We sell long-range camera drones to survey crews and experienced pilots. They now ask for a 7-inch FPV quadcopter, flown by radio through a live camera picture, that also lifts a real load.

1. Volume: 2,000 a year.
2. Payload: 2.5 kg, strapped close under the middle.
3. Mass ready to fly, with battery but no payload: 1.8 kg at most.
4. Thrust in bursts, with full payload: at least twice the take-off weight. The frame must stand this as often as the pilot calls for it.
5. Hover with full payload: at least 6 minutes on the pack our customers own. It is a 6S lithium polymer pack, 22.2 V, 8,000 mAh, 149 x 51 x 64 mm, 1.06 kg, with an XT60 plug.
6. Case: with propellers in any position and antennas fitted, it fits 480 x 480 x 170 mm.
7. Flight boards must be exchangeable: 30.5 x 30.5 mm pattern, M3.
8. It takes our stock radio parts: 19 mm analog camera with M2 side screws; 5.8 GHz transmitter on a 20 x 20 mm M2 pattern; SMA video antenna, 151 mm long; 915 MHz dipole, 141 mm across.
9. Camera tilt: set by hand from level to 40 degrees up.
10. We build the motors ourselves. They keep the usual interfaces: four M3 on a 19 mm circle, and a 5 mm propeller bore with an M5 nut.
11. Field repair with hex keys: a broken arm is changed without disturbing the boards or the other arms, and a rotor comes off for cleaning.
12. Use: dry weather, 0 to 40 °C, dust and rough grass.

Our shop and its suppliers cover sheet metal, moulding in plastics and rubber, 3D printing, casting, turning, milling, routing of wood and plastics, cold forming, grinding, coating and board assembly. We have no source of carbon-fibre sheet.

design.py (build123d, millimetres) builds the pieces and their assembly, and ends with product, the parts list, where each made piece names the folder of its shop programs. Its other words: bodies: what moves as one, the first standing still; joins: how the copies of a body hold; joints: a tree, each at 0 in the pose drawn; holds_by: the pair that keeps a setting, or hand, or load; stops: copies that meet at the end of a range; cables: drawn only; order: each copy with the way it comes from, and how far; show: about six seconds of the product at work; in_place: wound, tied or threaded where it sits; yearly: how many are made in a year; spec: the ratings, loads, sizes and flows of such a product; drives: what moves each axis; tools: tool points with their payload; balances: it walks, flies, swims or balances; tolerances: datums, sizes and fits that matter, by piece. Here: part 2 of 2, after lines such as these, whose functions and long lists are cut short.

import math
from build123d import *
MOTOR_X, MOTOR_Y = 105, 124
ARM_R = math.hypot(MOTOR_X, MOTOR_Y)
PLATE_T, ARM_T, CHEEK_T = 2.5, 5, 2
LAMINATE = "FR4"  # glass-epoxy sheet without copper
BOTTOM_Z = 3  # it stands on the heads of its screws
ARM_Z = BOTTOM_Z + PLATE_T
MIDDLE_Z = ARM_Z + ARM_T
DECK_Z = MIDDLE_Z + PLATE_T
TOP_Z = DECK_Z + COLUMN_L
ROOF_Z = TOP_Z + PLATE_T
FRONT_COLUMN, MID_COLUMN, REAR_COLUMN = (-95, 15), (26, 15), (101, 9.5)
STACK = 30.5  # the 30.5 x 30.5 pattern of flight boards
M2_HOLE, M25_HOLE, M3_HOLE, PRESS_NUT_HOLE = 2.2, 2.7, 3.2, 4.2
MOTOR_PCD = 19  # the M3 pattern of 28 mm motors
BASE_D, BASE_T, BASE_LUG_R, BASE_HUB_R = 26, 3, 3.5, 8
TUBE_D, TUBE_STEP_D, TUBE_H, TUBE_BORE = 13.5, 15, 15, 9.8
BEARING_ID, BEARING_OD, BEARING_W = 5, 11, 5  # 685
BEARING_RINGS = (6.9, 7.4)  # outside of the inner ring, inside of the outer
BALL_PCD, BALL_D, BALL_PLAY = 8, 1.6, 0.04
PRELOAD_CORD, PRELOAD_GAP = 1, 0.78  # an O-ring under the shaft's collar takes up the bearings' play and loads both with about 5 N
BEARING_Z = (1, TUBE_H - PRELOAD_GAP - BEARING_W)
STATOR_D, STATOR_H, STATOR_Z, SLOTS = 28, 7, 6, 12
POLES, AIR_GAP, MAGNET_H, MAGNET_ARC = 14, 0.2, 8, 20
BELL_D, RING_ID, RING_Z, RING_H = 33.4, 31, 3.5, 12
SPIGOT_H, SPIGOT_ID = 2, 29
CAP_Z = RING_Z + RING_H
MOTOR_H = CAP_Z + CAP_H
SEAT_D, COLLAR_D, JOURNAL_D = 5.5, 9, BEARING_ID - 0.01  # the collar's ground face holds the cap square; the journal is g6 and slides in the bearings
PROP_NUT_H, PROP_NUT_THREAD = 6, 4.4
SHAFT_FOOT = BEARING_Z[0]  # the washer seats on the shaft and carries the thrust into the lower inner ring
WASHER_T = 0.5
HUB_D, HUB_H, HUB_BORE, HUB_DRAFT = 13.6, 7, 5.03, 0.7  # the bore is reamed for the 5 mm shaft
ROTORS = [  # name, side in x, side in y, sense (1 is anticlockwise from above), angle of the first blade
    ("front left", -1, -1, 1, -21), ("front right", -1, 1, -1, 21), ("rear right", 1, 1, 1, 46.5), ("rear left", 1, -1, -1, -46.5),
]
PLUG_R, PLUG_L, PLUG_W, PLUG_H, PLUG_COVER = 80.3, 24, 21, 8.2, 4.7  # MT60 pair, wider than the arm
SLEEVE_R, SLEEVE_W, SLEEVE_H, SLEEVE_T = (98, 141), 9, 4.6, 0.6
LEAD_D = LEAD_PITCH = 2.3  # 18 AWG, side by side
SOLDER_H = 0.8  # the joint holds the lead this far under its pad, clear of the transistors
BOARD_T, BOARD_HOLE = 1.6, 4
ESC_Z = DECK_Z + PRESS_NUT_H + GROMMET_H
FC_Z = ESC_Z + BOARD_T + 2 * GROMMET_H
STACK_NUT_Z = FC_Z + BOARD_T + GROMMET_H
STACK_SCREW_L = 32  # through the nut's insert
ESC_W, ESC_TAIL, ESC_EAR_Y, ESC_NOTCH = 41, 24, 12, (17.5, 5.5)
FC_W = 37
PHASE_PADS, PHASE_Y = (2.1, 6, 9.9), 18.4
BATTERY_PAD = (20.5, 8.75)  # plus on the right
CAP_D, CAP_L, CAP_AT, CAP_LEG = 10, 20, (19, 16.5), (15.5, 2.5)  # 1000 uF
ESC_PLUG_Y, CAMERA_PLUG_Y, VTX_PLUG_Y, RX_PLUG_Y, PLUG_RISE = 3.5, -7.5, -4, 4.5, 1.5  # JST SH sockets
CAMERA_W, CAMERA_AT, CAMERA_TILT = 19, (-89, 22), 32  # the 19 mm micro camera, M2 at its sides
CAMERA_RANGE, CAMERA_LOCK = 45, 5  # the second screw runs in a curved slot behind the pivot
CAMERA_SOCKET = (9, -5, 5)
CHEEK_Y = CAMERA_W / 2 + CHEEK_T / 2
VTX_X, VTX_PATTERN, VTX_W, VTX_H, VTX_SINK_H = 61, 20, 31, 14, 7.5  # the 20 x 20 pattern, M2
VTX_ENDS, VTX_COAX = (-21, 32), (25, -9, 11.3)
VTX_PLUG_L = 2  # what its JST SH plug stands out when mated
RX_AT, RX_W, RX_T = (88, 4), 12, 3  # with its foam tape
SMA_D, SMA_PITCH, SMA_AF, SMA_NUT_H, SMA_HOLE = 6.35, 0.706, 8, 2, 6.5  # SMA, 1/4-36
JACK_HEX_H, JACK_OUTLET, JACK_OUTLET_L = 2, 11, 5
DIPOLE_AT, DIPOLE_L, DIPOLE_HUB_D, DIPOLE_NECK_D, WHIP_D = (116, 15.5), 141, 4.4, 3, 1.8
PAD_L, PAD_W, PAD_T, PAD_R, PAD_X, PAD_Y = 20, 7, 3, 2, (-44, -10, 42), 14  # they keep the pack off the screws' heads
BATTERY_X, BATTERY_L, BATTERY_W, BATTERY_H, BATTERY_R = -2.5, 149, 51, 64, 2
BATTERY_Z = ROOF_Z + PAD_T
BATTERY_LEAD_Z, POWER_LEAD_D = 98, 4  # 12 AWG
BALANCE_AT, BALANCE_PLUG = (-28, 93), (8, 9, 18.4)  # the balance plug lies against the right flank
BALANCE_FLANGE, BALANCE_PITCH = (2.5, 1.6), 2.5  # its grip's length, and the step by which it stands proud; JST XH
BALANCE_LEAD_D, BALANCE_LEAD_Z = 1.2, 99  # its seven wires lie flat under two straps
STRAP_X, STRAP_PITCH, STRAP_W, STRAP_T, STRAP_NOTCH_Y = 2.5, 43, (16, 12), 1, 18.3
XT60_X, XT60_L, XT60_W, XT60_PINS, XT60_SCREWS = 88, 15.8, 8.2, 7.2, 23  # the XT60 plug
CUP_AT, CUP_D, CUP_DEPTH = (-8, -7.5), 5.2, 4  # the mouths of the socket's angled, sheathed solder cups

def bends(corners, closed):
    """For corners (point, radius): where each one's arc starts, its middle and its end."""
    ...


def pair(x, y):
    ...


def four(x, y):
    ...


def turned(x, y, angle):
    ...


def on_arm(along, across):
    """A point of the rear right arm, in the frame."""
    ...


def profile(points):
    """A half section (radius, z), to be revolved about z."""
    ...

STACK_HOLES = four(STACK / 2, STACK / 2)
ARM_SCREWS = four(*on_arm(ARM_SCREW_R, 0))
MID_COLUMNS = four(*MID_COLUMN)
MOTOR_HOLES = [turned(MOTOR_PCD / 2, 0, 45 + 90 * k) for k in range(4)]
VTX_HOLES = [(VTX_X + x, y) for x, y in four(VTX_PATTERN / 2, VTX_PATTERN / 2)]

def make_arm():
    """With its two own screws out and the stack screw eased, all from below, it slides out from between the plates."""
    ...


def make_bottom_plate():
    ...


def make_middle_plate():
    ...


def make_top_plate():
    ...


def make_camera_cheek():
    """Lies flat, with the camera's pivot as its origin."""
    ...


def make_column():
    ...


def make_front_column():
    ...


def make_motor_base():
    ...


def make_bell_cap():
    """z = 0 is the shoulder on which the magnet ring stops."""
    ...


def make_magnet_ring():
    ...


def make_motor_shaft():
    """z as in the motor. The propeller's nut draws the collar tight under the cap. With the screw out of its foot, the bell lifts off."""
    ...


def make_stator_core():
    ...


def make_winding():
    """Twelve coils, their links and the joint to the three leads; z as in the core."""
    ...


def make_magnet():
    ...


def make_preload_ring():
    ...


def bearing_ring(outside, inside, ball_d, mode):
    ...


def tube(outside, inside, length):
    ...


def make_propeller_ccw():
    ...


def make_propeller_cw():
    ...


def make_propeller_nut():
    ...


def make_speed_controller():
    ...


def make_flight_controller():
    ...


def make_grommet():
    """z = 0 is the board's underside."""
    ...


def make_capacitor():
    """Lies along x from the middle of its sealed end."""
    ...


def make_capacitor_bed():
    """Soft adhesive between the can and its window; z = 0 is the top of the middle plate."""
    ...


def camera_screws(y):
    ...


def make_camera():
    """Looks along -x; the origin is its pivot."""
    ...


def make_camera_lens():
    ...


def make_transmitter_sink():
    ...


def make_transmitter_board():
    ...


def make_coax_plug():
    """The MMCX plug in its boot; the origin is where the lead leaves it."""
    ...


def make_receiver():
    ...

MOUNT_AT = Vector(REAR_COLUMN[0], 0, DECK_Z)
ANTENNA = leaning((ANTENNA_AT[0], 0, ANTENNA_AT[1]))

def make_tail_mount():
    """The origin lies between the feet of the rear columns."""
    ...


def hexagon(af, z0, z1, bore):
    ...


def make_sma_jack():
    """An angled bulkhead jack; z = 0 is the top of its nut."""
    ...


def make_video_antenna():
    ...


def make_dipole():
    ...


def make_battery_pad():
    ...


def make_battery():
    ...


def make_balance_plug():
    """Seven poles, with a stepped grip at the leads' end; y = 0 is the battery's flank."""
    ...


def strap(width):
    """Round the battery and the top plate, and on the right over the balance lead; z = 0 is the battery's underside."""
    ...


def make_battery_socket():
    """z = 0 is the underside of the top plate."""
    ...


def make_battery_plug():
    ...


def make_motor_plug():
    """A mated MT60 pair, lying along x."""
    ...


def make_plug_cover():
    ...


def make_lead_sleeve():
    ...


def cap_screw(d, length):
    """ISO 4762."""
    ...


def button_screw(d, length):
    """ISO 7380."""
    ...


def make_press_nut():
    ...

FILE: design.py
def make_stack_nut():
    with BuildPart() as nut:
        add(hexagon(5.5, 0, 2.4, 3))
        revolve(profile([(1.5, 2.4), (2.6, 2.4), (2.6, 3.5), (2.2, 4), (1.5, 4)]), Axis.Z)
    return nut.part


# ---------------------------------------------------------------- Places
ARMS = [Rot(0, 0, math.degrees(math.atan2(sy * MOTOR_Y, sx * MOTOR_X))) for _, sx, sy, _, _ in ROTORS]
MOTORS = [arm * Pos(ARM_R, 0, MIDDLE_Z) for arm in ARMS]
BELLS = [Pos(sx * MOTOR_X, sy * MOTOR_Y, MIDDLE_Z) * Rot(0, 0, angle) for _, sx, sy, _, angle in ROTORS]
CAMERA = Pos(CAMERA_AT[0], 0, CAMERA_AT[1]) * Rot(0, CAMERA_TILT, 0)
VTX = Pos(VTX_X, 0, DECK_Z)
XT60 = Pos(XT60_X, 0, TOP_Z)
UP = Rot(180, 0, 0)  # for a screw that is driven from below
PLUG_Z = MIDDLE_Z + PLUG_H / 2
SLEEVE_Z = MIDDLE_Z + SLEEVE_H / 2

if __name__ == "__main__":
    arm, cheek, post, front_post = make_arm(), make_camera_cheek(), make_column(), make_front_column()
    base, core, winding, cap, ring = make_motor_base(), make_stator_core(), make_winding(), make_bell_cap(), make_magnet_ring()
    shaft, magnet, propeller_ccw, propeller_cw, propeller_nut = make_motor_shaft(), make_magnet(), make_propeller_ccw(), make_propeller_cw(), make_propeller_nut()
    inner_ring = bearing_ring(BEARING_RINGS[0], BEARING_ID, BALL_D + 2 * BALL_PLAY, Mode.SUBTRACT)
    outer_ring = bearing_ring(BEARING_OD, BEARING_RINGS[1], BALL_D, Mode.ADD)
    washer, preload_ring, press_nut, stack_nut, grommet = tube(7, M3_HOLE, WASHER_T), make_preload_ring(), make_press_nut(), make_stack_nut(), make_grommet()
    motor_plug, plug_cover, sleeve, wide_strap, pad = make_motor_plug(), make_plug_cover(), make_lead_sleeve(), strap(STRAP_W[0]), make_battery_pad()
    arm_screw, stack_screw, column_screw = cap_screw(3, 12), cap_screw(3, STACK_SCREW_L), cap_screw(3, 16)
    motor_screw, plate_screw, shaft_screw = cap_screw(3, 8), button_screw(3, 8), button_screw(3, 6)
    camera_screw, transmitter_screw, socket_screw = cap_screw(2, 5), cap_screw(2, 6), button_screw(2.5, 6)
    assembly = Compound(children=[
        Pos(0, 0, BOTTOM_Z) * make_bottom_plate(),  # Bottom plate-1
        *[place * (Pos(0, 0, ARM_Z) if sx == sy else Pos(0, 0, MIDDLE_Z) * UP) * arm for place, (_, sx, sy, _, _) in zip(ARMS, ROTORS)],  # Arm
        Pos(0, 0, MIDDLE_Z) * make_middle_plate(),  # Middle plate-1
        Pos(0, 0, TOP_Z) * make_top_plate(),  # Top plate-1
        *[Pos(x, y, DECK_Z) * post for x, y in MID_COLUMNS + pair(*REAR_COLUMN)],  # Column
        *[Pos(x, y, ARM_Z) * front_post for x, y in pair(*FRONT_COLUMN)],  # Front column
        *[Pos(x, y + CHEEK_T / 2, CAMERA_AT[1]) * Rot(90, 0, 0) * cheek for x, y in pair(CAMERA_AT[0], CHEEK_Y)],  # Camera cheek
        *[Pos(x, y, DECK_Z) * press_nut for x, y in STACK_HOLES + ARM_SCREWS],  # Press nut
        *[Pos(x, y, BOTTOM_Z) * UP * arm_screw for x, y in ARM_SCREWS],  # Arm screw
        *[Pos(x, y, BOTTOM_Z) * UP * stack_screw for x, y in STACK_HOLES],  # Stack screw
        *[Pos(x, y, BOTTOM_Z) * UP * column_screw for x, y in MID_COLUMNS],  # Column screw
        *[Pos(x, y, BOTTOM_Z) * UP * plate_screw for x, y in pair(*FRONT_COLUMN)],  # Plate screw
        *[Pos(x, y, MIDDLE_Z) * UP * plate_screw for x, y in pair(*REAR_COLUMN)],  # Plate screw
        *[Pos(x, y, ROOF_Z) * plate_screw for x, y in pair(*FRONT_COLUMN) + pair(*REAR_COLUMN) + MID_COLUMNS],  # Plate screw
        *[place * base for place in MOTORS],  # Motor base
        *[place * Pos(0, 0, STATOR_Z) * core for place in MOTORS],  # Stator core
        *[place * Pos(0, 0, STATOR_Z) * winding for place in MOTORS],  # Winding
        *[place * Pos(0, 0, z) * outer_ring for place in MOTORS for z in BEARING_Z],  # Bearing outer ring
        *[place * Pos(0, 0, z) * inner_ring for place in MOTORS for z in BEARING_Z],  # Bearing inner ring
        *[place * Pos(x, y, -ARM_T) * UP * motor_screw for place in MOTORS for x, y in MOTOR_HOLES],  # Motor screw
        *[place * shaft for place in BELLS],  # Motor shaft
        *[place * Pos(0, 0, CAP_Z) * cap for place in BELLS],  # Bell cap
        *[place * Pos(0, 0, RING_Z) * ring for place in BELLS],  # Magnet ring
        *[place * Pos(0, 0, CAP_Z - SPIGOT_H - MAGNET_H) * Rot(0, 0, k * 360 / POLES) * magnet for place in BELLS for k in range(POLES)],  # Magnet
        *[place * Pos(0, 0, TUBE_H - PRELOAD_GAP / 2) * preload_ring for place in BELLS],  # Preload ring
        *[place * Pos(0, 0, SHAFT_FOOT - WASHER_T) * washer for place in BELLS],  # Shaft washer
        *[place * Pos(0, 0, SHAFT_FOOT - WASHER_T) * UP * shaft_screw for place in BELLS],  # Shaft screw
        *[place * Pos(0, 0, MOTOR_H) * propeller_ccw for place in BELLS[0::2]],  # Propeller CCW
        *[place * Pos(0, 0, MOTOR_H) * propeller_cw for place in BELLS[1::2]],  # Propeller CW
        *[place * Pos(0, 0, MOTOR_H + HUB_H) * propeller_nut for place in BELLS],  # Propeller nut
        *[place * Pos(PLUG_R, 0, PLUG_Z) * motor_plug for place in ARMS],  # Motor plug
        *[place * Pos(PLUG_R, 0, PLUG_Z) * Rot(0, 0, a) * Pos(PLUG_L / 2, 0, 0) * plug_cover for place in ARMS for a in (0, 180)],  # Plug cover
        *[place * Pos(SLEEVE_R[0], 0, SLEEVE_Z) * sleeve for place in ARMS],  # Lead sleeve
        Pos(0, 0, ESC_Z) * make_speed_controller(),  # Speed controller-1
        Pos(0, 0, FC_Z) * make_flight_controller(),  # Flight controller-1
        *[Pos(x, y, z) * grommet for z in (ESC_Z, FC_Z) for x, y in STACK_HOLES],  # Grommet
        *[Pos(x, y, STACK_NUT_Z) * stack_nut for x, y in STACK_HOLES],  # Stack nut
        Pos(CAP_AT[0], 0, CAP_AT[1]) * make_capacitor(),  # Capacitor-1
        Pos(0, 0, DECK_Z) * make_capacitor_bed(),  # Capacitor bed-1
        CAMERA * make_camera(),  # Camera-1
        CAMERA * make_camera_lens(),  # Camera lens-1
        *[CAMERA * place * camera_screw for place in camera_screws(CAMERA_W / 2 + CHEEK_T)],  # Camera screw
        VTX * make_transmitter_sink(),  # Transmitter heat sink-1
        VTX * make_transmitter_board(),  # Transmitter board-1
        VTX * Pos(*VTX_COAX) * make_coax_plug(),  # Coax plug-1
        *[Pos(x, y, MIDDLE_Z) * UP * transmitter_screw for x, y in VTX_HOLES],  # Transmitter screw
        Pos(*RX_AT, DECK_Z) * make_receiver(),  # Receiver-1
        Pos(MOUNT_AT) * make_tail_mount(),  # Tail mount-1
        ANTENNA.location * make_sma_jack(),  # SMA jack-1
        ANTENNA.location * hexagon(SMA_AF, -SMA_NUT_H, 0, SMA_D),  # SMA nut-1
        ANTENNA.location * hexagon(SMA_AF, 0.2, 7.5, SMA_D),  # Antenna coupling-1
        ANTENNA.location * make_video_antenna(),  # Video antenna-1
        Pos(DIPOLE_AT[0], 0, DIPOLE_AT[1]) * make_dipole(),  # Receiver antenna-1
        XT60 * make_battery_socket(),  # Battery socket-1
        *[Pos(x, y, ROOF_Z) * socket_screw for x, y in pair(XT60_X, XT60_SCREWS / 2)],  # Socket screw
        XT60 * make_battery_plug(),  # Battery plug-1
        *[Pos(*at, ROOF_Z) * pad for x in PAD_X for at in pair(x, PAD_Y)],  # Battery pad
        Pos(BATTERY_X, 0, BATTERY_Z) * make_battery(),  # Battery-1
        Pos(BALANCE_AT[0], BATTERY_W / 2, BALANCE_AT[1]) * make_balance_plug(),  # Balance plug-1
        *[Pos(STRAP_X + s * STRAP_PITCH, 0, BATTERY_Z) * wide_strap for s in (-1, 1)],  # Wide strap
        Pos(STRAP_X, 0, BATTERY_Z) * strap(STRAP_W[1]),  # Narrow strap-1
    ])


# ---------------------------------------------------------------- Wiring
def run(*corners, r):
    """Points and directions along corners that are joined by bends of radius r."""
    points = [Vector(c) for c in corners]
    ways = [(b - a).normalized() for a, b in zip(points, points[1:])]
    out = []
    for turn, before, after in zip(bends([(p, r) for p in points], False), ways[:1] + ways, ways + ways[-1:]):
        out += zip(turn, (before, (before + after).normalized(), after))
    return out


def beside(path, by):
    """The same way, further to the left."""
    return [(p + Vector(-way.Y, way.X, 0).normalized() * by, way) for p, way in path]


def cable(d, colour, path, sx=1, sy=1, start="frame"):
    mirrored = lambda v: [round(sx * v.X, 2), round(sy * v.Y, 2), round(v.Z, 2)]
    return {"d": d, "finish": f"{colour} plastic", "through": [[start if k == 0 else "frame", mirrored(p), mirrored(way)] for k, (p, way) in enumerate(path)]}


def motor_leads():
    """From the pads under the speed controller, out between the columns to the plug; from there through the sleeve to the winding."""
    lane, low, bend, plug_end = 8.1, DECK_Z + LEAD_D / 2 + 0.1, 3 * LEAD_D + 0.1, PLUG_L / 2 + PLUG_COVER
    inner = run((19, lane, low), (42, lane, low), (*on_arm(41.5, 0), low + 2.8), (*on_arm(50, 0), low + 2.6), r=bend + LEAD_PITCH)[1:]
    inner.append((Vector(*on_arm(PLUG_R - plug_end, 0), PLUG_Z), Vector(*on_arm(1, 0))))
    lying = MIDDLE_Z + LEAD_D / 2 + 0.1  # on the arm, clear under the turning bell
    outer = [(Vector(*on_arm(u, 0), z), Vector(*on_arm(1, 0))) for u, z in (
        (PLUG_R + plug_end, SLEEVE_Z), (SLEEVE_R[1], lying + SLEEVE_T), (ARM_R - BELL_D / 2, lying), (ARM_R - 12.4, lying))]
    leads = []
    for pad, by in zip(PHASE_PADS, (-LEAD_PITCH, 0, LEAD_PITCH)):
        start = run((pad, PHASE_Y + 0.6, ESC_Z - LEAD_D / 2 - SOLDER_H), (pad, lane + by, low), (19, lane + by, low), r=bend)[:-1]
        leads += [cable(LEAD_D, "black", path, sx, sy) for _, sx, sy, _, _ in ROTORS for path in (start + beside(inner, by), beside(outer, by))]
    return leads


def power_leads():
    pin, top, bend = XT60_PINS / 2, ESC_Z + BOARD_T + POWER_LEAD_D / 2, 3 * POWER_LEAD_D + 0.2
    pack = run((BATTERY_X + BATTERY_L / 2, pin, BATTERY_LEAD_Z), (102, pin, 100), (118, pin, 77), (XT60_X, pin, 61), (XT60_X, pin, ROOF_Z + 9.5), r=17)
    mouth, cup_z = XT60_X + CUP_AT[0], TOP_Z + CUP_AT[1]
    # the bow is slack, with which the socket rises 25 mm
    frame = run((*BATTERY_PAD, top), (32, BATTERY_PAD[1], 30.5), (47, 18, 31), (66, pin, 30), (mouth - 4, pin, cup_z), (mouth + CUP_DEPTH, pin, cup_z), r=bend)
    return [*[cable(POWER_LEAD_D, colour, path, 1, sy) for colour, sy in (("red", 1), ("black", -1)) for path in (pack, frame)], *balance_lead()]


def balance_lead():
    """Out of the pack's rear face, round its corner and under two straps; only the last 20 mm to the plug are free, about 60 mm from the nearest blade."""
    end, flank, ahead = BATTERY_X + BATTERY_L / 2, (BATTERY_W + BALANCE_LEAD_D) / 2, Vector(-1, 0, 0)
    held = run((end, 6, 0), (end + 4, 7, 0), (end + 4, 19, 0), (end - 8, flank + 0.2, 0), (end - 14, flank, 0), (STRAP_X - STRAP_W[1] / 2, flank, 0), r=3 * BALANCE_LEAD_D)
    plug = Vector(BALANCE_AT[0] + BALANCE_PLUG[0] / 2, (BATTERY_W + BALANCE_PLUG[1]) / 2, BALANCE_AT[1])
    return [cable(BALANCE_LEAD_D, "red" if k == -3 else "black",
                  [(p + Vector(0, 0, BALANCE_LEAD_Z + BALANCE_LEAD_D * k), way) for p, way in held] + [(plug + Vector(0, 0, BALANCE_PITCH * k), ahead)]) for k in range(-3, 4)]


def signal_leads():
    front, back, fc, esc = -FC_W / 2, FC_W / 2, FC_Z + BOARD_T + PLUG_RISE, ESC_Z + BOARD_T + PLUG_RISE
    socket = (CAMERA * Pos(*CAMERA_SOCKET)).position
    camera = run(socket, socket + Vector(4, -0.5, -2), (-52, -9.5, 17.5), (-25, CAMERA_PLUG_Y, fc), (front, CAMERA_PLUG_Y, fc), r=14)
    stack = run((-ESC_W / 2, ESC_PLUG_Y, esc), (-27, ESC_PLUG_Y, esc), (-27, ESC_PLUG_Y, fc), (front, ESC_PLUG_Y, fc), r=3.2)
    vtx_z = DECK_Z + VTX_SINK_H + BOARD_T + PLUG_RISE
    video = run((back, VTX_PLUG_Y, fc), (26, VTX_PLUG_Y + 1, fc), (34, VTX_PLUG_Y, vtx_z), (VTX_X + VTX_ENDS[0] - VTX_PLUG_L, VTX_PLUG_Y, vtx_z), r=6)
    rx_z = DECK_Z + RX_T / 2
    radio = run((back, RX_PLUG_Y, fc), (24, RX_PLUG_Y - 0.5, fc), (34, 4, 24.5), (39, 17.3, 22), (56, 17.3, rx_z), (RX_AT[0] - 3, 17.3, rx_z), (RX_AT[0] - 3, RX_AT[1] + RX_W / 2, rx_z), r=5)
    jack = [ANTENNA.from_local_coords((t, 0, -JACK_OUTLET)) for t in (-23, -JACK_OUTLET_L)]
    plug = (VTX * Pos(*VTX_COAX)).position
    coax = run(plug, plug + Vector(5.5, 0, 0), (98, -1, 25.5), *jack, r=5.5)
    dipole = run((RX_AT[0] + RX_W / 2, 2, rx_z), (98, 2, rx_z), (105, 0, DIPOLE_AT[1]), (DIPOLE_AT[0] - 6, 0, DIPOLE_AT[1]), r=6)
    return [
        *[cable(1.1, colour, beside(camera, by), start="camera") for colour, by in (("yellow", -1.1), ("red", 0), ("black", 1.1))],
        *[cable(0.9, colour, [(p + Vector(0, 3.5 - k, 0), way) for p, way in stack]) for k, colour in enumerate(("black", "red", *["white"] * 6))],
        *[cable(0.9, colour, beside(video, k - 1.5)) for k, colour in enumerate(("black", "red", "yellow", "white"))],
        *[cable(0.8, colour, beside(radio[:1], k - 1.5) + [(p + Vector(0, 0, up), way) for p, way in beside(radio[4:], by)])
          for k, (colour, (by, up)) in enumerate(zip(("black", "red", "yellow", "white"), four(-0.4, 0.4)))],
        cable(1.8, "#c8b48c", coax), cable(1.1, "black", dipole),
    ]


# ---------------------------------------------------------------- Product
def copies(name, count, first=1):
    return [f"{name}-{k}" for k in range(first, first + count)]


def made(name, material, finish):
    return {name: {"folder": name.lower().replace(" ", "_"), "material": material, "finish": finish}}


def thread(d, pitch, start, end, male=False):
    return {"male": male, "d": d, "pitch": pitch, "from": list(start), "to": list(end)}


def put(names, way, travel):
    return {"put": [names] if isinstance(names, str) else names, "from": list(way), "travel": travel}


ABOVE, BELOW = (0, 0, 1), (0, 0, -1)
ALONG_ANTENNA, AGAINST_ANTENNA = ([round(s * v, 4) for v in ANTENNA.z_dir] for s in (1, -1))
PROPELLERS = ["Propeller CCW-1", "Propeller CW-1", "Propeller CCW-2", "Propeller CW-2"]
ANODISED = "black anodised"


def rotor_copies(n):
    return [f"{name}-{n}" for name in ("Motor shaft", "Bell cap", "Magnet ring", "Preload ring", "Shaft washer", "Shaft screw", "Propeller nut")] + [
        PROPELLERS[n - 1], *copies("Magnet", POLES, POLES * (n - 1) + 1), *copies("Bearing inner ring", 2, 2 * n - 1)]


def motor_joins(n):
    return [
        [f"Stator core-{n}", f"Motor base-{n}", "glue"], [f"Motor shaft-{n}", f"Bell cap-{n}", "press"],
        *[[f"Magnet ring-{n}", f"Bell cap-{n}", how] for how in ("press", "glue")],
        [f"Shaft screw-{n}", f"Motor shaft-{n}", "glue"],  # this and the next are threadlocker, which a key undoes
        *[[screw, f"Motor base-{n}", "glue"] for screw in copies("Motor screw", 4, 4 * n - 3)],
        *[[ring, f"Motor base-{n}", "glue"] for ring in copies("Bearing outer ring", 2, 2 * n - 1)],
        *[[magnet, f"Magnet ring-{n}", "glue"] for magnet in copies("Magnet", POLES, POLES * (n - 1) + 1)],
        [f"Motor plug-{n}", f"Arm-{n}", "glue"], [f"Lead sleeve-{n}", f"Arm-{n}", "glue"],  # double-sided tape
    ]


def motor_steps(n):
    """The bearings are bonded against the base's shoulders, in line on a mandrel; the bell's shaft then slides through them."""
    bearing = lambda k: [f"Bearing outer ring-{k}", f"Bearing inner ring-{k}"]
    return [
        {"group": f"bell {n}", "steps": [
            {"put": [f"Bell cap-{n}"]}, put(f"Motor shaft-{n}", BELOW, 25), put(f"Magnet ring-{n}", BELOW, 20), put(copies("Magnet", POLES, POLES * (n - 1) + 1), BELOW, 20),
            # the bell is then balanced to 3 mg, with epoxy putty inside the ring below the magnets
            put(f"Preload ring-{n}", BELOW, 20)]},
        {"group": f"motor {n}", "steps": [
            {"put": [f"Motor base-{n}"]}, put([f"Stator core-{n}", f"Winding-{n}"], ABOVE, 20), put(bearing(2 * n), ABOVE, 10), put(bearing(2 * n - 1), BELOW, 10),
            put(f"@bell {n}", ABOVE, 20), put(f"Shaft washer-{n}", BELOW, 5), put(f"Shaft screw-{n}", BELOW, 10)]},
        put(f"@motor {n}", ABOVE, 10), put(copies("Motor screw", 4, 4 * n - 3), BELOW, 12),
        put([f"Motor plug-{n}", *copies("Plug cover", 2, 2 * n - 1)], ABOVE, 10), put(f"Lead sleeve-{n}", ABOVE, 10),
    ]


THREADLOCKED = [
    *zip(copies("Stack screw", 4) + copies("Arm screw", 4), copies("Press nut", 8)), *zip(copies("Column screw", 4) + copies("Plate screw", 4, 9), 2 * copies("Column", 4)),
    *zip(copies("Plate screw", 8), 2 * (copies("Front column", 2) + copies("Column", 2, 5))),
    *[(screw, "Transmitter heat sink-1") for screw in copies("Transmitter screw", 4)], *[(screw, "Battery socket-1") for screw in copies("Socket screw", 2)],
]
STATOR, MT60, VIDEO = "wound stator 2807, 12 slots, 1350 rpm/V, 46 A", "MT60 three-pole plug pair with covers, 30 A lasting", "5.8 GHz video transmitter 3 W, 7 to 28 V"
PACK = "lithium polymer pack 6S 22.2 V 8000 mAh 75C with balance lead"
FPV_CAMERA, ANTENNA_UNIT = "19 mm analog FPV camera, 2.1 mm lens, 5 to 20 V", "5.8 GHz RHCP antenna, SMA"
product = {
    "name": "7-inch FPV quadcopter",
    "yearly": 2000,
    "pieces": {
        **{k: v for name in ("Arm", "Bottom plate", "Middle plate", "Top plate", "Camera cheek") for k, v in made(name, LAMINATE, "#262628 plastic").items()},
        **{k: v for name in ("Column", "Front column") for k, v in made(name, "aluminium 6061-T6", ANODISED).items()},
        **made("Motor base", "aluminium 7075-T6", ANODISED),
        **made("Bell cap", "aluminium 7075-T6", ANODISED),
        **made("Magnet ring", "free-cutting steel 11SMnPb30", "blackened steel"),
        **made("Motor shaft", "alloy steel 42CrMo4", "steel"),
        **made("Propeller CCW", "PA6-GF30", "#3a3a3c plastic"),
        **made("Propeller CW", "PA6-GF30", "#3a3a3c plastic"),
        **made("Speed controller", "FR4", "black plastic"),
        **made("Flight controller", "FR4", "black plastic"),
        **made("Tail mount", "TPU", "#2a2a2c plastic"),  # 60 Shore D, black
        **made("Battery pad", "rubber", "black rubber"),
        "Stator core": {"bought": STATOR, "material": "electrical steel M270-35A", "finish": "dark grey paint", "grams": 14},
        "Winding": {"bought": STATOR, "material": "copper", "finish": "copper", "grams": 13},
        "Magnet": {"bought": "neodymium arc magnet N48SH 5 x 8 x 1.3", "finish": "nickel", "grams": 0.4},
        "Bearing outer ring": {"bought": "BEARING 685"},
        "Bearing inner ring": {"bought": "BEARING 685"},
        "Preload ring": {"bought": "ORING 5x1"},
        "Shaft washer": {"bought": "ISO7089 M3"},
        "Shaft screw": {"bought": "ISO7380 M3x6"},
        "Propeller nut": {"bought": "flanged lock nut M5 with nylon insert, low", "material": "aluminium", "finish": "aluminium", "grams": 0.7,
                          "threads": [thread(5, 0.8, (0, 0, 0), (0, 0, PROP_NUT_THREAD))]},
        "Press nut": {"bought": "CLINCH M3", "finish": "blackened steel"},
        "Stack nut": {"bought": "ISO10511 M3"},
        **{name: {"bought": size, "finish": "blackened steel"} for name, size in (
            ("Arm screw", "ISO4762 M3x12"), ("Column screw", "ISO4762 M3x16"), ("Motor screw", "ISO4762 M3x8"),
            ("Transmitter screw", "ISO4762 M2x6"))},
        "Stack screw": {"bought": f"socket cap screw M3 x {STACK_SCREW_L}, class 12.9, threaded to the head", "material": "steel", "finish": "blackened steel", "grams": 1.7,
                        "threads": [thread(3, 0.5, (0, 0, 0), (0, 0, -STACK_SCREW_L), True)]},
        "Camera screw": {"bought": "socket cap screw M2 x 5 with a nylon thread lock patch", "material": "steel", "finish": "blackened steel", "grams": 0.2,
                         "threads": [thread(2, 0.4, (0, 0, 0), (0, 0, -5), True)]},
        **{name: {"bought": size, "finish": "zinc steel"} for name, size in (("Plate screw", "ISO7380 M3x8"), ("Socket screw", "ISO7380 M2.5x6"))},
        "Grommet": {"bought": "silicone damping grommet M3 for 4 mm holes", "material": "silicone", "finish": "black rubber", "grams": 0.15},
        "Capacitor": {"bought": "low-ESR electrolytic capacitor 1000 uF 35 V, 10 x 20, legs sleeved", "finish": "black plastic", "grams": 2.6},
        "Capacitor bed": {"bought": "soft staking adhesive for electronics", "material": "rubber", "finish": "black rubber", "grams": 0.2},
        "Motor plug": {"bought": MT60, "material": "PA6", "finish": "#e0b83c plastic", "grams": 10},
        "Plug cover": {"bought": MT60, "material": "PA6", "finish": "#56565a plastic", "grams": 0.5},
        "Lead sleeve": {"bought": "heat-shrink sleeve 6.4 mm", "material": "PVC", "finish": "black plastic", "grams": 0.6},
        "Camera": {"bought": FPV_CAMERA, "finish": "black plastic", "grams": 5.5,
                   "threads": [thread(2, 0.4, (x, s * CAMERA_W / 2, 0), (x, s * (CAMERA_W / 2 - 4), 0)) for s in (1, -1) for x in (0, CAMERA_LOCK)]},
        "Camera lens": {"bought": FPV_CAMERA, "material": "glass", "finish": "#d9b8dc plastic", "grams": 0.5},
        "Transmitter heat sink": {"bought": VIDEO, "material": "aluminium", "finish": "aluminium", "grams": 11,
                                  "threads": [thread(2, 0.4, (x - VTX_X, y, 0), (x - VTX_X, y, 5)) for x, y in VTX_HOLES]},
        "Transmitter board": {"bought": VIDEO, "finish": "#202024 plastic", "grams": 7.5},
        "Coax plug": {"bought": VIDEO, "finish": "#c8302c plastic", "grams": 0.5},
        "Receiver": {"bought": "ELRS 915 MHz nano receiver 5 V, sleeved, on foam tape", "finish": "#46505c plastic", "grams": 0.6},
        "SMA jack": {"bought": "angled SMA bulkhead jack, its body sleeved", "material": "brass", "finish": "black plastic", "grams": 3.5, "threads": [thread(SMA_D, SMA_PITCH, (0, 0, 5), (0, 0, -4), True)]},
        "SMA nut": {"bought": "SMA bulkhead nut 1/4-36", "material": "brass", "finish": "gold", "grams": 0.4, "threads": [thread(SMA_D, SMA_PITCH, (0, 0, -SMA_NUT_H), (0, 0, 0))]},
        "Antenna coupling": {"bought": ANTENNA_UNIT, "material": "brass", "finish": "gold", "grams": 1.5, "threads": [thread(SMA_D, SMA_PITCH, (0, 0, 0.2), (0, 0, 5))]},
        "Video antenna": {"bought": ANTENNA_UNIT, "finish": "#2a2a2c plastic", "grams": 8},
        "Receiver antenna": {"bought": "915 MHz T dipole antenna with a soft moulded centre, U.FL", "material": "TPE", "finish": "black plastic", "grams": 3},
        "Battery socket": {"bought": "XT60 panel socket 60 A, with angled and sheathed solder cups", "material": "PA6", "finish": "#e6c846 plastic", "grams": 5,
                           "threads": [thread(2.5, 0.45, (x, y, 0), (x, y, -3.5)) for x, y in pair(0, XT60_SCREWS / 2)]},
        "Battery plug": {"bought": "XT60 plug 60 A", "material": "PA6", "finish": "#e6c846 plastic", "grams": 4},
        "Battery": {"bought": PACK, "finish": "#1e1e20 plastic", "grams": 1056},
        "Balance plug": {"bought": PACK, "material": "PA6", "finish": "#e6c846 plastic", "grams": 2},
        "Wide strap": {"bought": "hook-and-loop strap 16 x 300", "material": "fabric", "finish": "#333335 fabric", "grams": 4},
        "Narrow strap": {"bought": "hook-and-loop strap 12 x 300", "material": "fabric", "finish": "#333335 fabric", "grams": 3},
    },
    "bodies": {"frame": [], **{f"{r[0]} rotor": rotor_copies(n) for n, r in enumerate(ROTORS, 1)}, "camera": ["Camera-1", "Camera lens-1", *copies("Camera screw", 4)]},
    "joins": [
        *[join for n in range(1, 5) for join in motor_joins(n)],
        *[[nut, "Middle plate-1", "press"] for nut in copies("Press nut", 8)],
        *[[screw, held, "glue"] for screw, held in THREADLOCKED],  # threadlocker, which a key undoes
        ["Capacitor-1", "Speed controller-1", "solder"], *[["Capacitor bed-1", held, "glue"] for held in ("Capacitor-1", "Middle plate-1")],
        ["Receiver antenna-1", "Tail mount-1", "snap"],
        ["Receiver-1", "Middle plate-1", "glue"], *[[pad, "Top plate-1", "glue"] for pad in copies("Battery pad", 6)],  # foam tape and a self-adhesive back
        ["Camera lens-1", "Camera-1", "glue"],  # the front glass, held in its barrel as the camera is sold
        ["Battery plug-1", "Battery socket-1", "press"],  # its sprung contacts hold it, and a hand pulls it out
        # the straps are drawn through their buckles and closed by hook and loop
        *[[name, held, "tie"] for name in (*copies("Wide strap", 2), "Narrow strap-1") for held in ("Battery-1", "Top plate-1")],
    ],
    "joints": [
        *[{"name": name, "type": "hinge", "on": "frame", "moves": f"{name} rotor", "at": [sx * MOTOR_X, sy * MOTOR_Y, MIDDLE_Z + TUBE_H / 2], "axis": [0, 0, sense]} for name, sx, sy, sense, _ in ROTORS],
        {"name": "camera tilt", "type": "hinge", "on": "frame", "moves": "camera", "at": [CAMERA_AT[0], 0, CAMERA_AT[1]], "axis": [0, 1, 0],
         "range": [-CAMERA_TILT, CAMERA_RANGE - CAMERA_TILT], "holds_by": ["Camera screw-1", "Camera cheek-1"]},
    ],
    "stops": [{"joint": "camera tilt", "at": tilt - CAMERA_TILT, "between": ["Camera screw-2", "Camera cheek-1"]} for tilt in (0, CAMERA_RANGE)],

    # 1350 rpm/V is 7.07 mN m an ampere: 0.32 N m at the peak of 45.8 A. At 21,500 rpm a propeller takes 0.29 N m and gives 25 N;
    # a hover at 4.2 kg, with the full payload, takes 0.12 N m. The motor's lasting torque is an estimate
    "drives": [{"joint": r[0], "by": [f"Stator core-{n}", f"Magnet ring-{n}"], "rated": 0.2, "peak": 0.32, "speed": 21500 * 6} for n, r in enumerate(ROTORS, 1)],
    "tools": [{"on": "Bottom plate-1", "at": [0, 0, BOTTOM_Z], "payload_kg": 2.5}],  # strapped under the bottom plate
    "balances": True,
    # Rails and what they feed:
    #   22.2 V (25.2 V charged), battery through the XT60 and two 12 AWG leads, 58 A in a hover at 4.2 kg, 183 A in bursts:
    #     the speed controller (40 V transistors), its capacitor and its suppressor diode, which conducts from 28.5 V
    #   each motor, 45.8 A peak: one channel of the speed controller, three 18 AWG leads with an MT60 pair; no brake, no encoder.
    #     A hover at 4.2 kg is 14 A rms a pin, of the 30 A it bears. The XT60 bears full throttle only briefly, so the flight controller,
    #     which reads the shunts, allows bursts of 3 s and then throttles back to 75 A
    #   22.2 V, 0.7 A, eight-way harness (ground, battery, four throttle signals, current, telemetry): the flight controller and all below.
    #     Its contacts bear 1 A, which leaves 6 W for options
    #   22.2 V, 0.6 A, through the flight controller: video transmitter (four wires), with a coaxial lead to its antenna
    #   9 V, no load, flight controller's converter (36 V in at most): a spare solder eyelet
    #   5 V, 0.45 A, flight controller's converter (36 V in at most): camera (three wires), receiver (four wires) with a coaxial lead to its dipole, and the regulator
    #   3.3 V, 0.2 A, regulator: processor, inertial sensor, barometer, overlay and log memory
    #   stop: the radio's arming switch or a lost link takes the throttle signals away; pulling the XT60 isolates.
    #     As on all such aircraft there is no fuse, which would drop it from the air: the flight controller shows voltage and current to the pilot
    "cables": motor_leads() + power_leads() + signal_leads(),
    "order": [
        {"put": ["Bottom plate-1"]},
        *[put(name, ABOVE, 10) for name in copies("Arm", 4)],
        {"group": "deck", "steps": [{"put": ["Middle plate-1"]}, put(copies("Press nut", 8), ABOVE, 5)]},
        put("@deck", ABOVE, 10), put(copies("Arm screw", 4), BELOW, 15), put(copies("Stack screw", 4), BELOW, 35),
        *[step for n in range(1, 5) for step in motor_steps(n)],
        # on the bench the motor leads and the two power leads, with the battery socket on their ends, are soldered to the board
        {"group": "speed controller", "steps": [
            {"put": ["Speed controller-1"]}, put("Capacitor-1", BELOW, 10), put(copies("Grommet", 4), ABOVE, 10)]},
        put("@speed controller", ABOVE, 25), {"put": ["Capacitor bed-1"], "in_place": "poured"},
        {"group": "flight controller", "steps": [{"put": ["Flight controller-1"]}, put(copies("Grommet", 4, 5), ABOVE, 10)]},
        put("@flight controller", ABOVE, 15), put(copies("Stack nut", 4), ABOVE, 8),
        put("Receiver-1", ABOVE, 10),
        put(["Transmitter heat sink-1", "Transmitter board-1", "Coax plug-1"], ABOVE, 20), put(copies("Transmitter screw", 4), BELOW, 10),
        {"group": "camera", "steps": [
            {"put": ["Camera-1", "Camera lens-1"]}, put("Camera cheek-1", (0, 1, 0), 10), put("Camera cheek-2", (0, -1, 0), 10),
            put(copies("Camera screw", 2), (0, 1, 0), 8), put(copies("Camera screw", 2, 3), (0, -1, 0), 8)]},
        put("@camera", ABOVE, 10),
        put(copies("Column", 6) + copies("Front column", 2), ABOVE, 30), put(copies("Column screw", 4), BELOW, 20), put(copies("Plate screw", 4), BELOW, 12),
        {"group": "tail", "steps": [
            {"put": ["Tail mount-1"]}, put("SMA jack-1", AGAINST_ANTENNA, 15), put("SMA nut-1", ALONG_ANTENNA, 10), put("Receiver antenna-1", BELOW, 10)]},
        put("@tail", ABOVE, 30),
        # the socket, lifted on its slack leads, is screwed to the top plate from above; those two screws free the plate again
        {"group": "roof", "steps": [{"put": ["Top plate-1"]}, put("Battery socket-1", BELOW, 10), put(copies("Socket screw", 2), ABOVE, 10)]},
        put("@roof", ABOVE, 20), put(copies("Plate screw", 8, 5), ABOVE, 12), put(copies("Battery pad", 6), ABOVE, 5),
        put(["Antenna coupling-1", "Video antenna-1"], ALONG_ANTENNA, 10),
        put(PROPELLERS, ABOVE, 20), put(copies("Propeller nut", 4), ABOVE, 10),
        put(["Battery-1", "Balance plug-1"], ABOVE, 10), {"put": [*copies("Wide strap", 2), "Narrow strap-1"], "in_place": "wound"},
        put("Battery plug-1", ABOVE, 12),
    ],
    "show": [
        {"move": {"camera tilt": -CAMERA_TILT}, "seconds": 0.8},
        {"move": {"camera tilt": 0}, "seconds": 0.7},
        {"move": {r[0]: 360 for r in ROTORS}, "seconds": 1.5, "steady": True},
        {"move": {r[0]: 2880 for r in ROTORS}, "seconds": 3, "steady": True},
    ],
    # the lengths that set the squeeze of the preload ring
    "tolerances": {
        "Motor shaft": {"general": "ISO 2768-mK", "datums": [[COLLAR_D / 2 - 1, 0, TUBE_H], [JOURNAL_D / 2, 0, BEARING_Z[1]]],
                        "features": [{"at": [JOURNAL_D / 2 - 0.8, 0, SHAFT_FOOT], "place": 0.02}]},
        "Motor base": {"general": "ISO 2768-mK", "datums": [[*turned(BASE_D / 2 - 1, 0, 45), 0], [TUBE_D / 2, 0, STATOR_Z + STATOR_H / 2]],
                       "features": [{"at": [TUBE_BORE / 2 + 0.3, 0, z], "place": 0.02} for z in (BEARING_Z[0] + BEARING_W, BEARING_Z[1])]},
    },
    "spec": {"grams": 1713, "volts": 22.2, "mates": [["Arm-1", f"PCD {MOTOR_PCD}"], ["Middle plate-1", f"holes {STACK}"], ["Middle plate-1", f"holes {VTX_PATTERN}"]],
             "loads": [{"on": "Motor base-1", "newtons": 25, "way": [0, 0, 1]}]},  # a rotor's full thrust
}
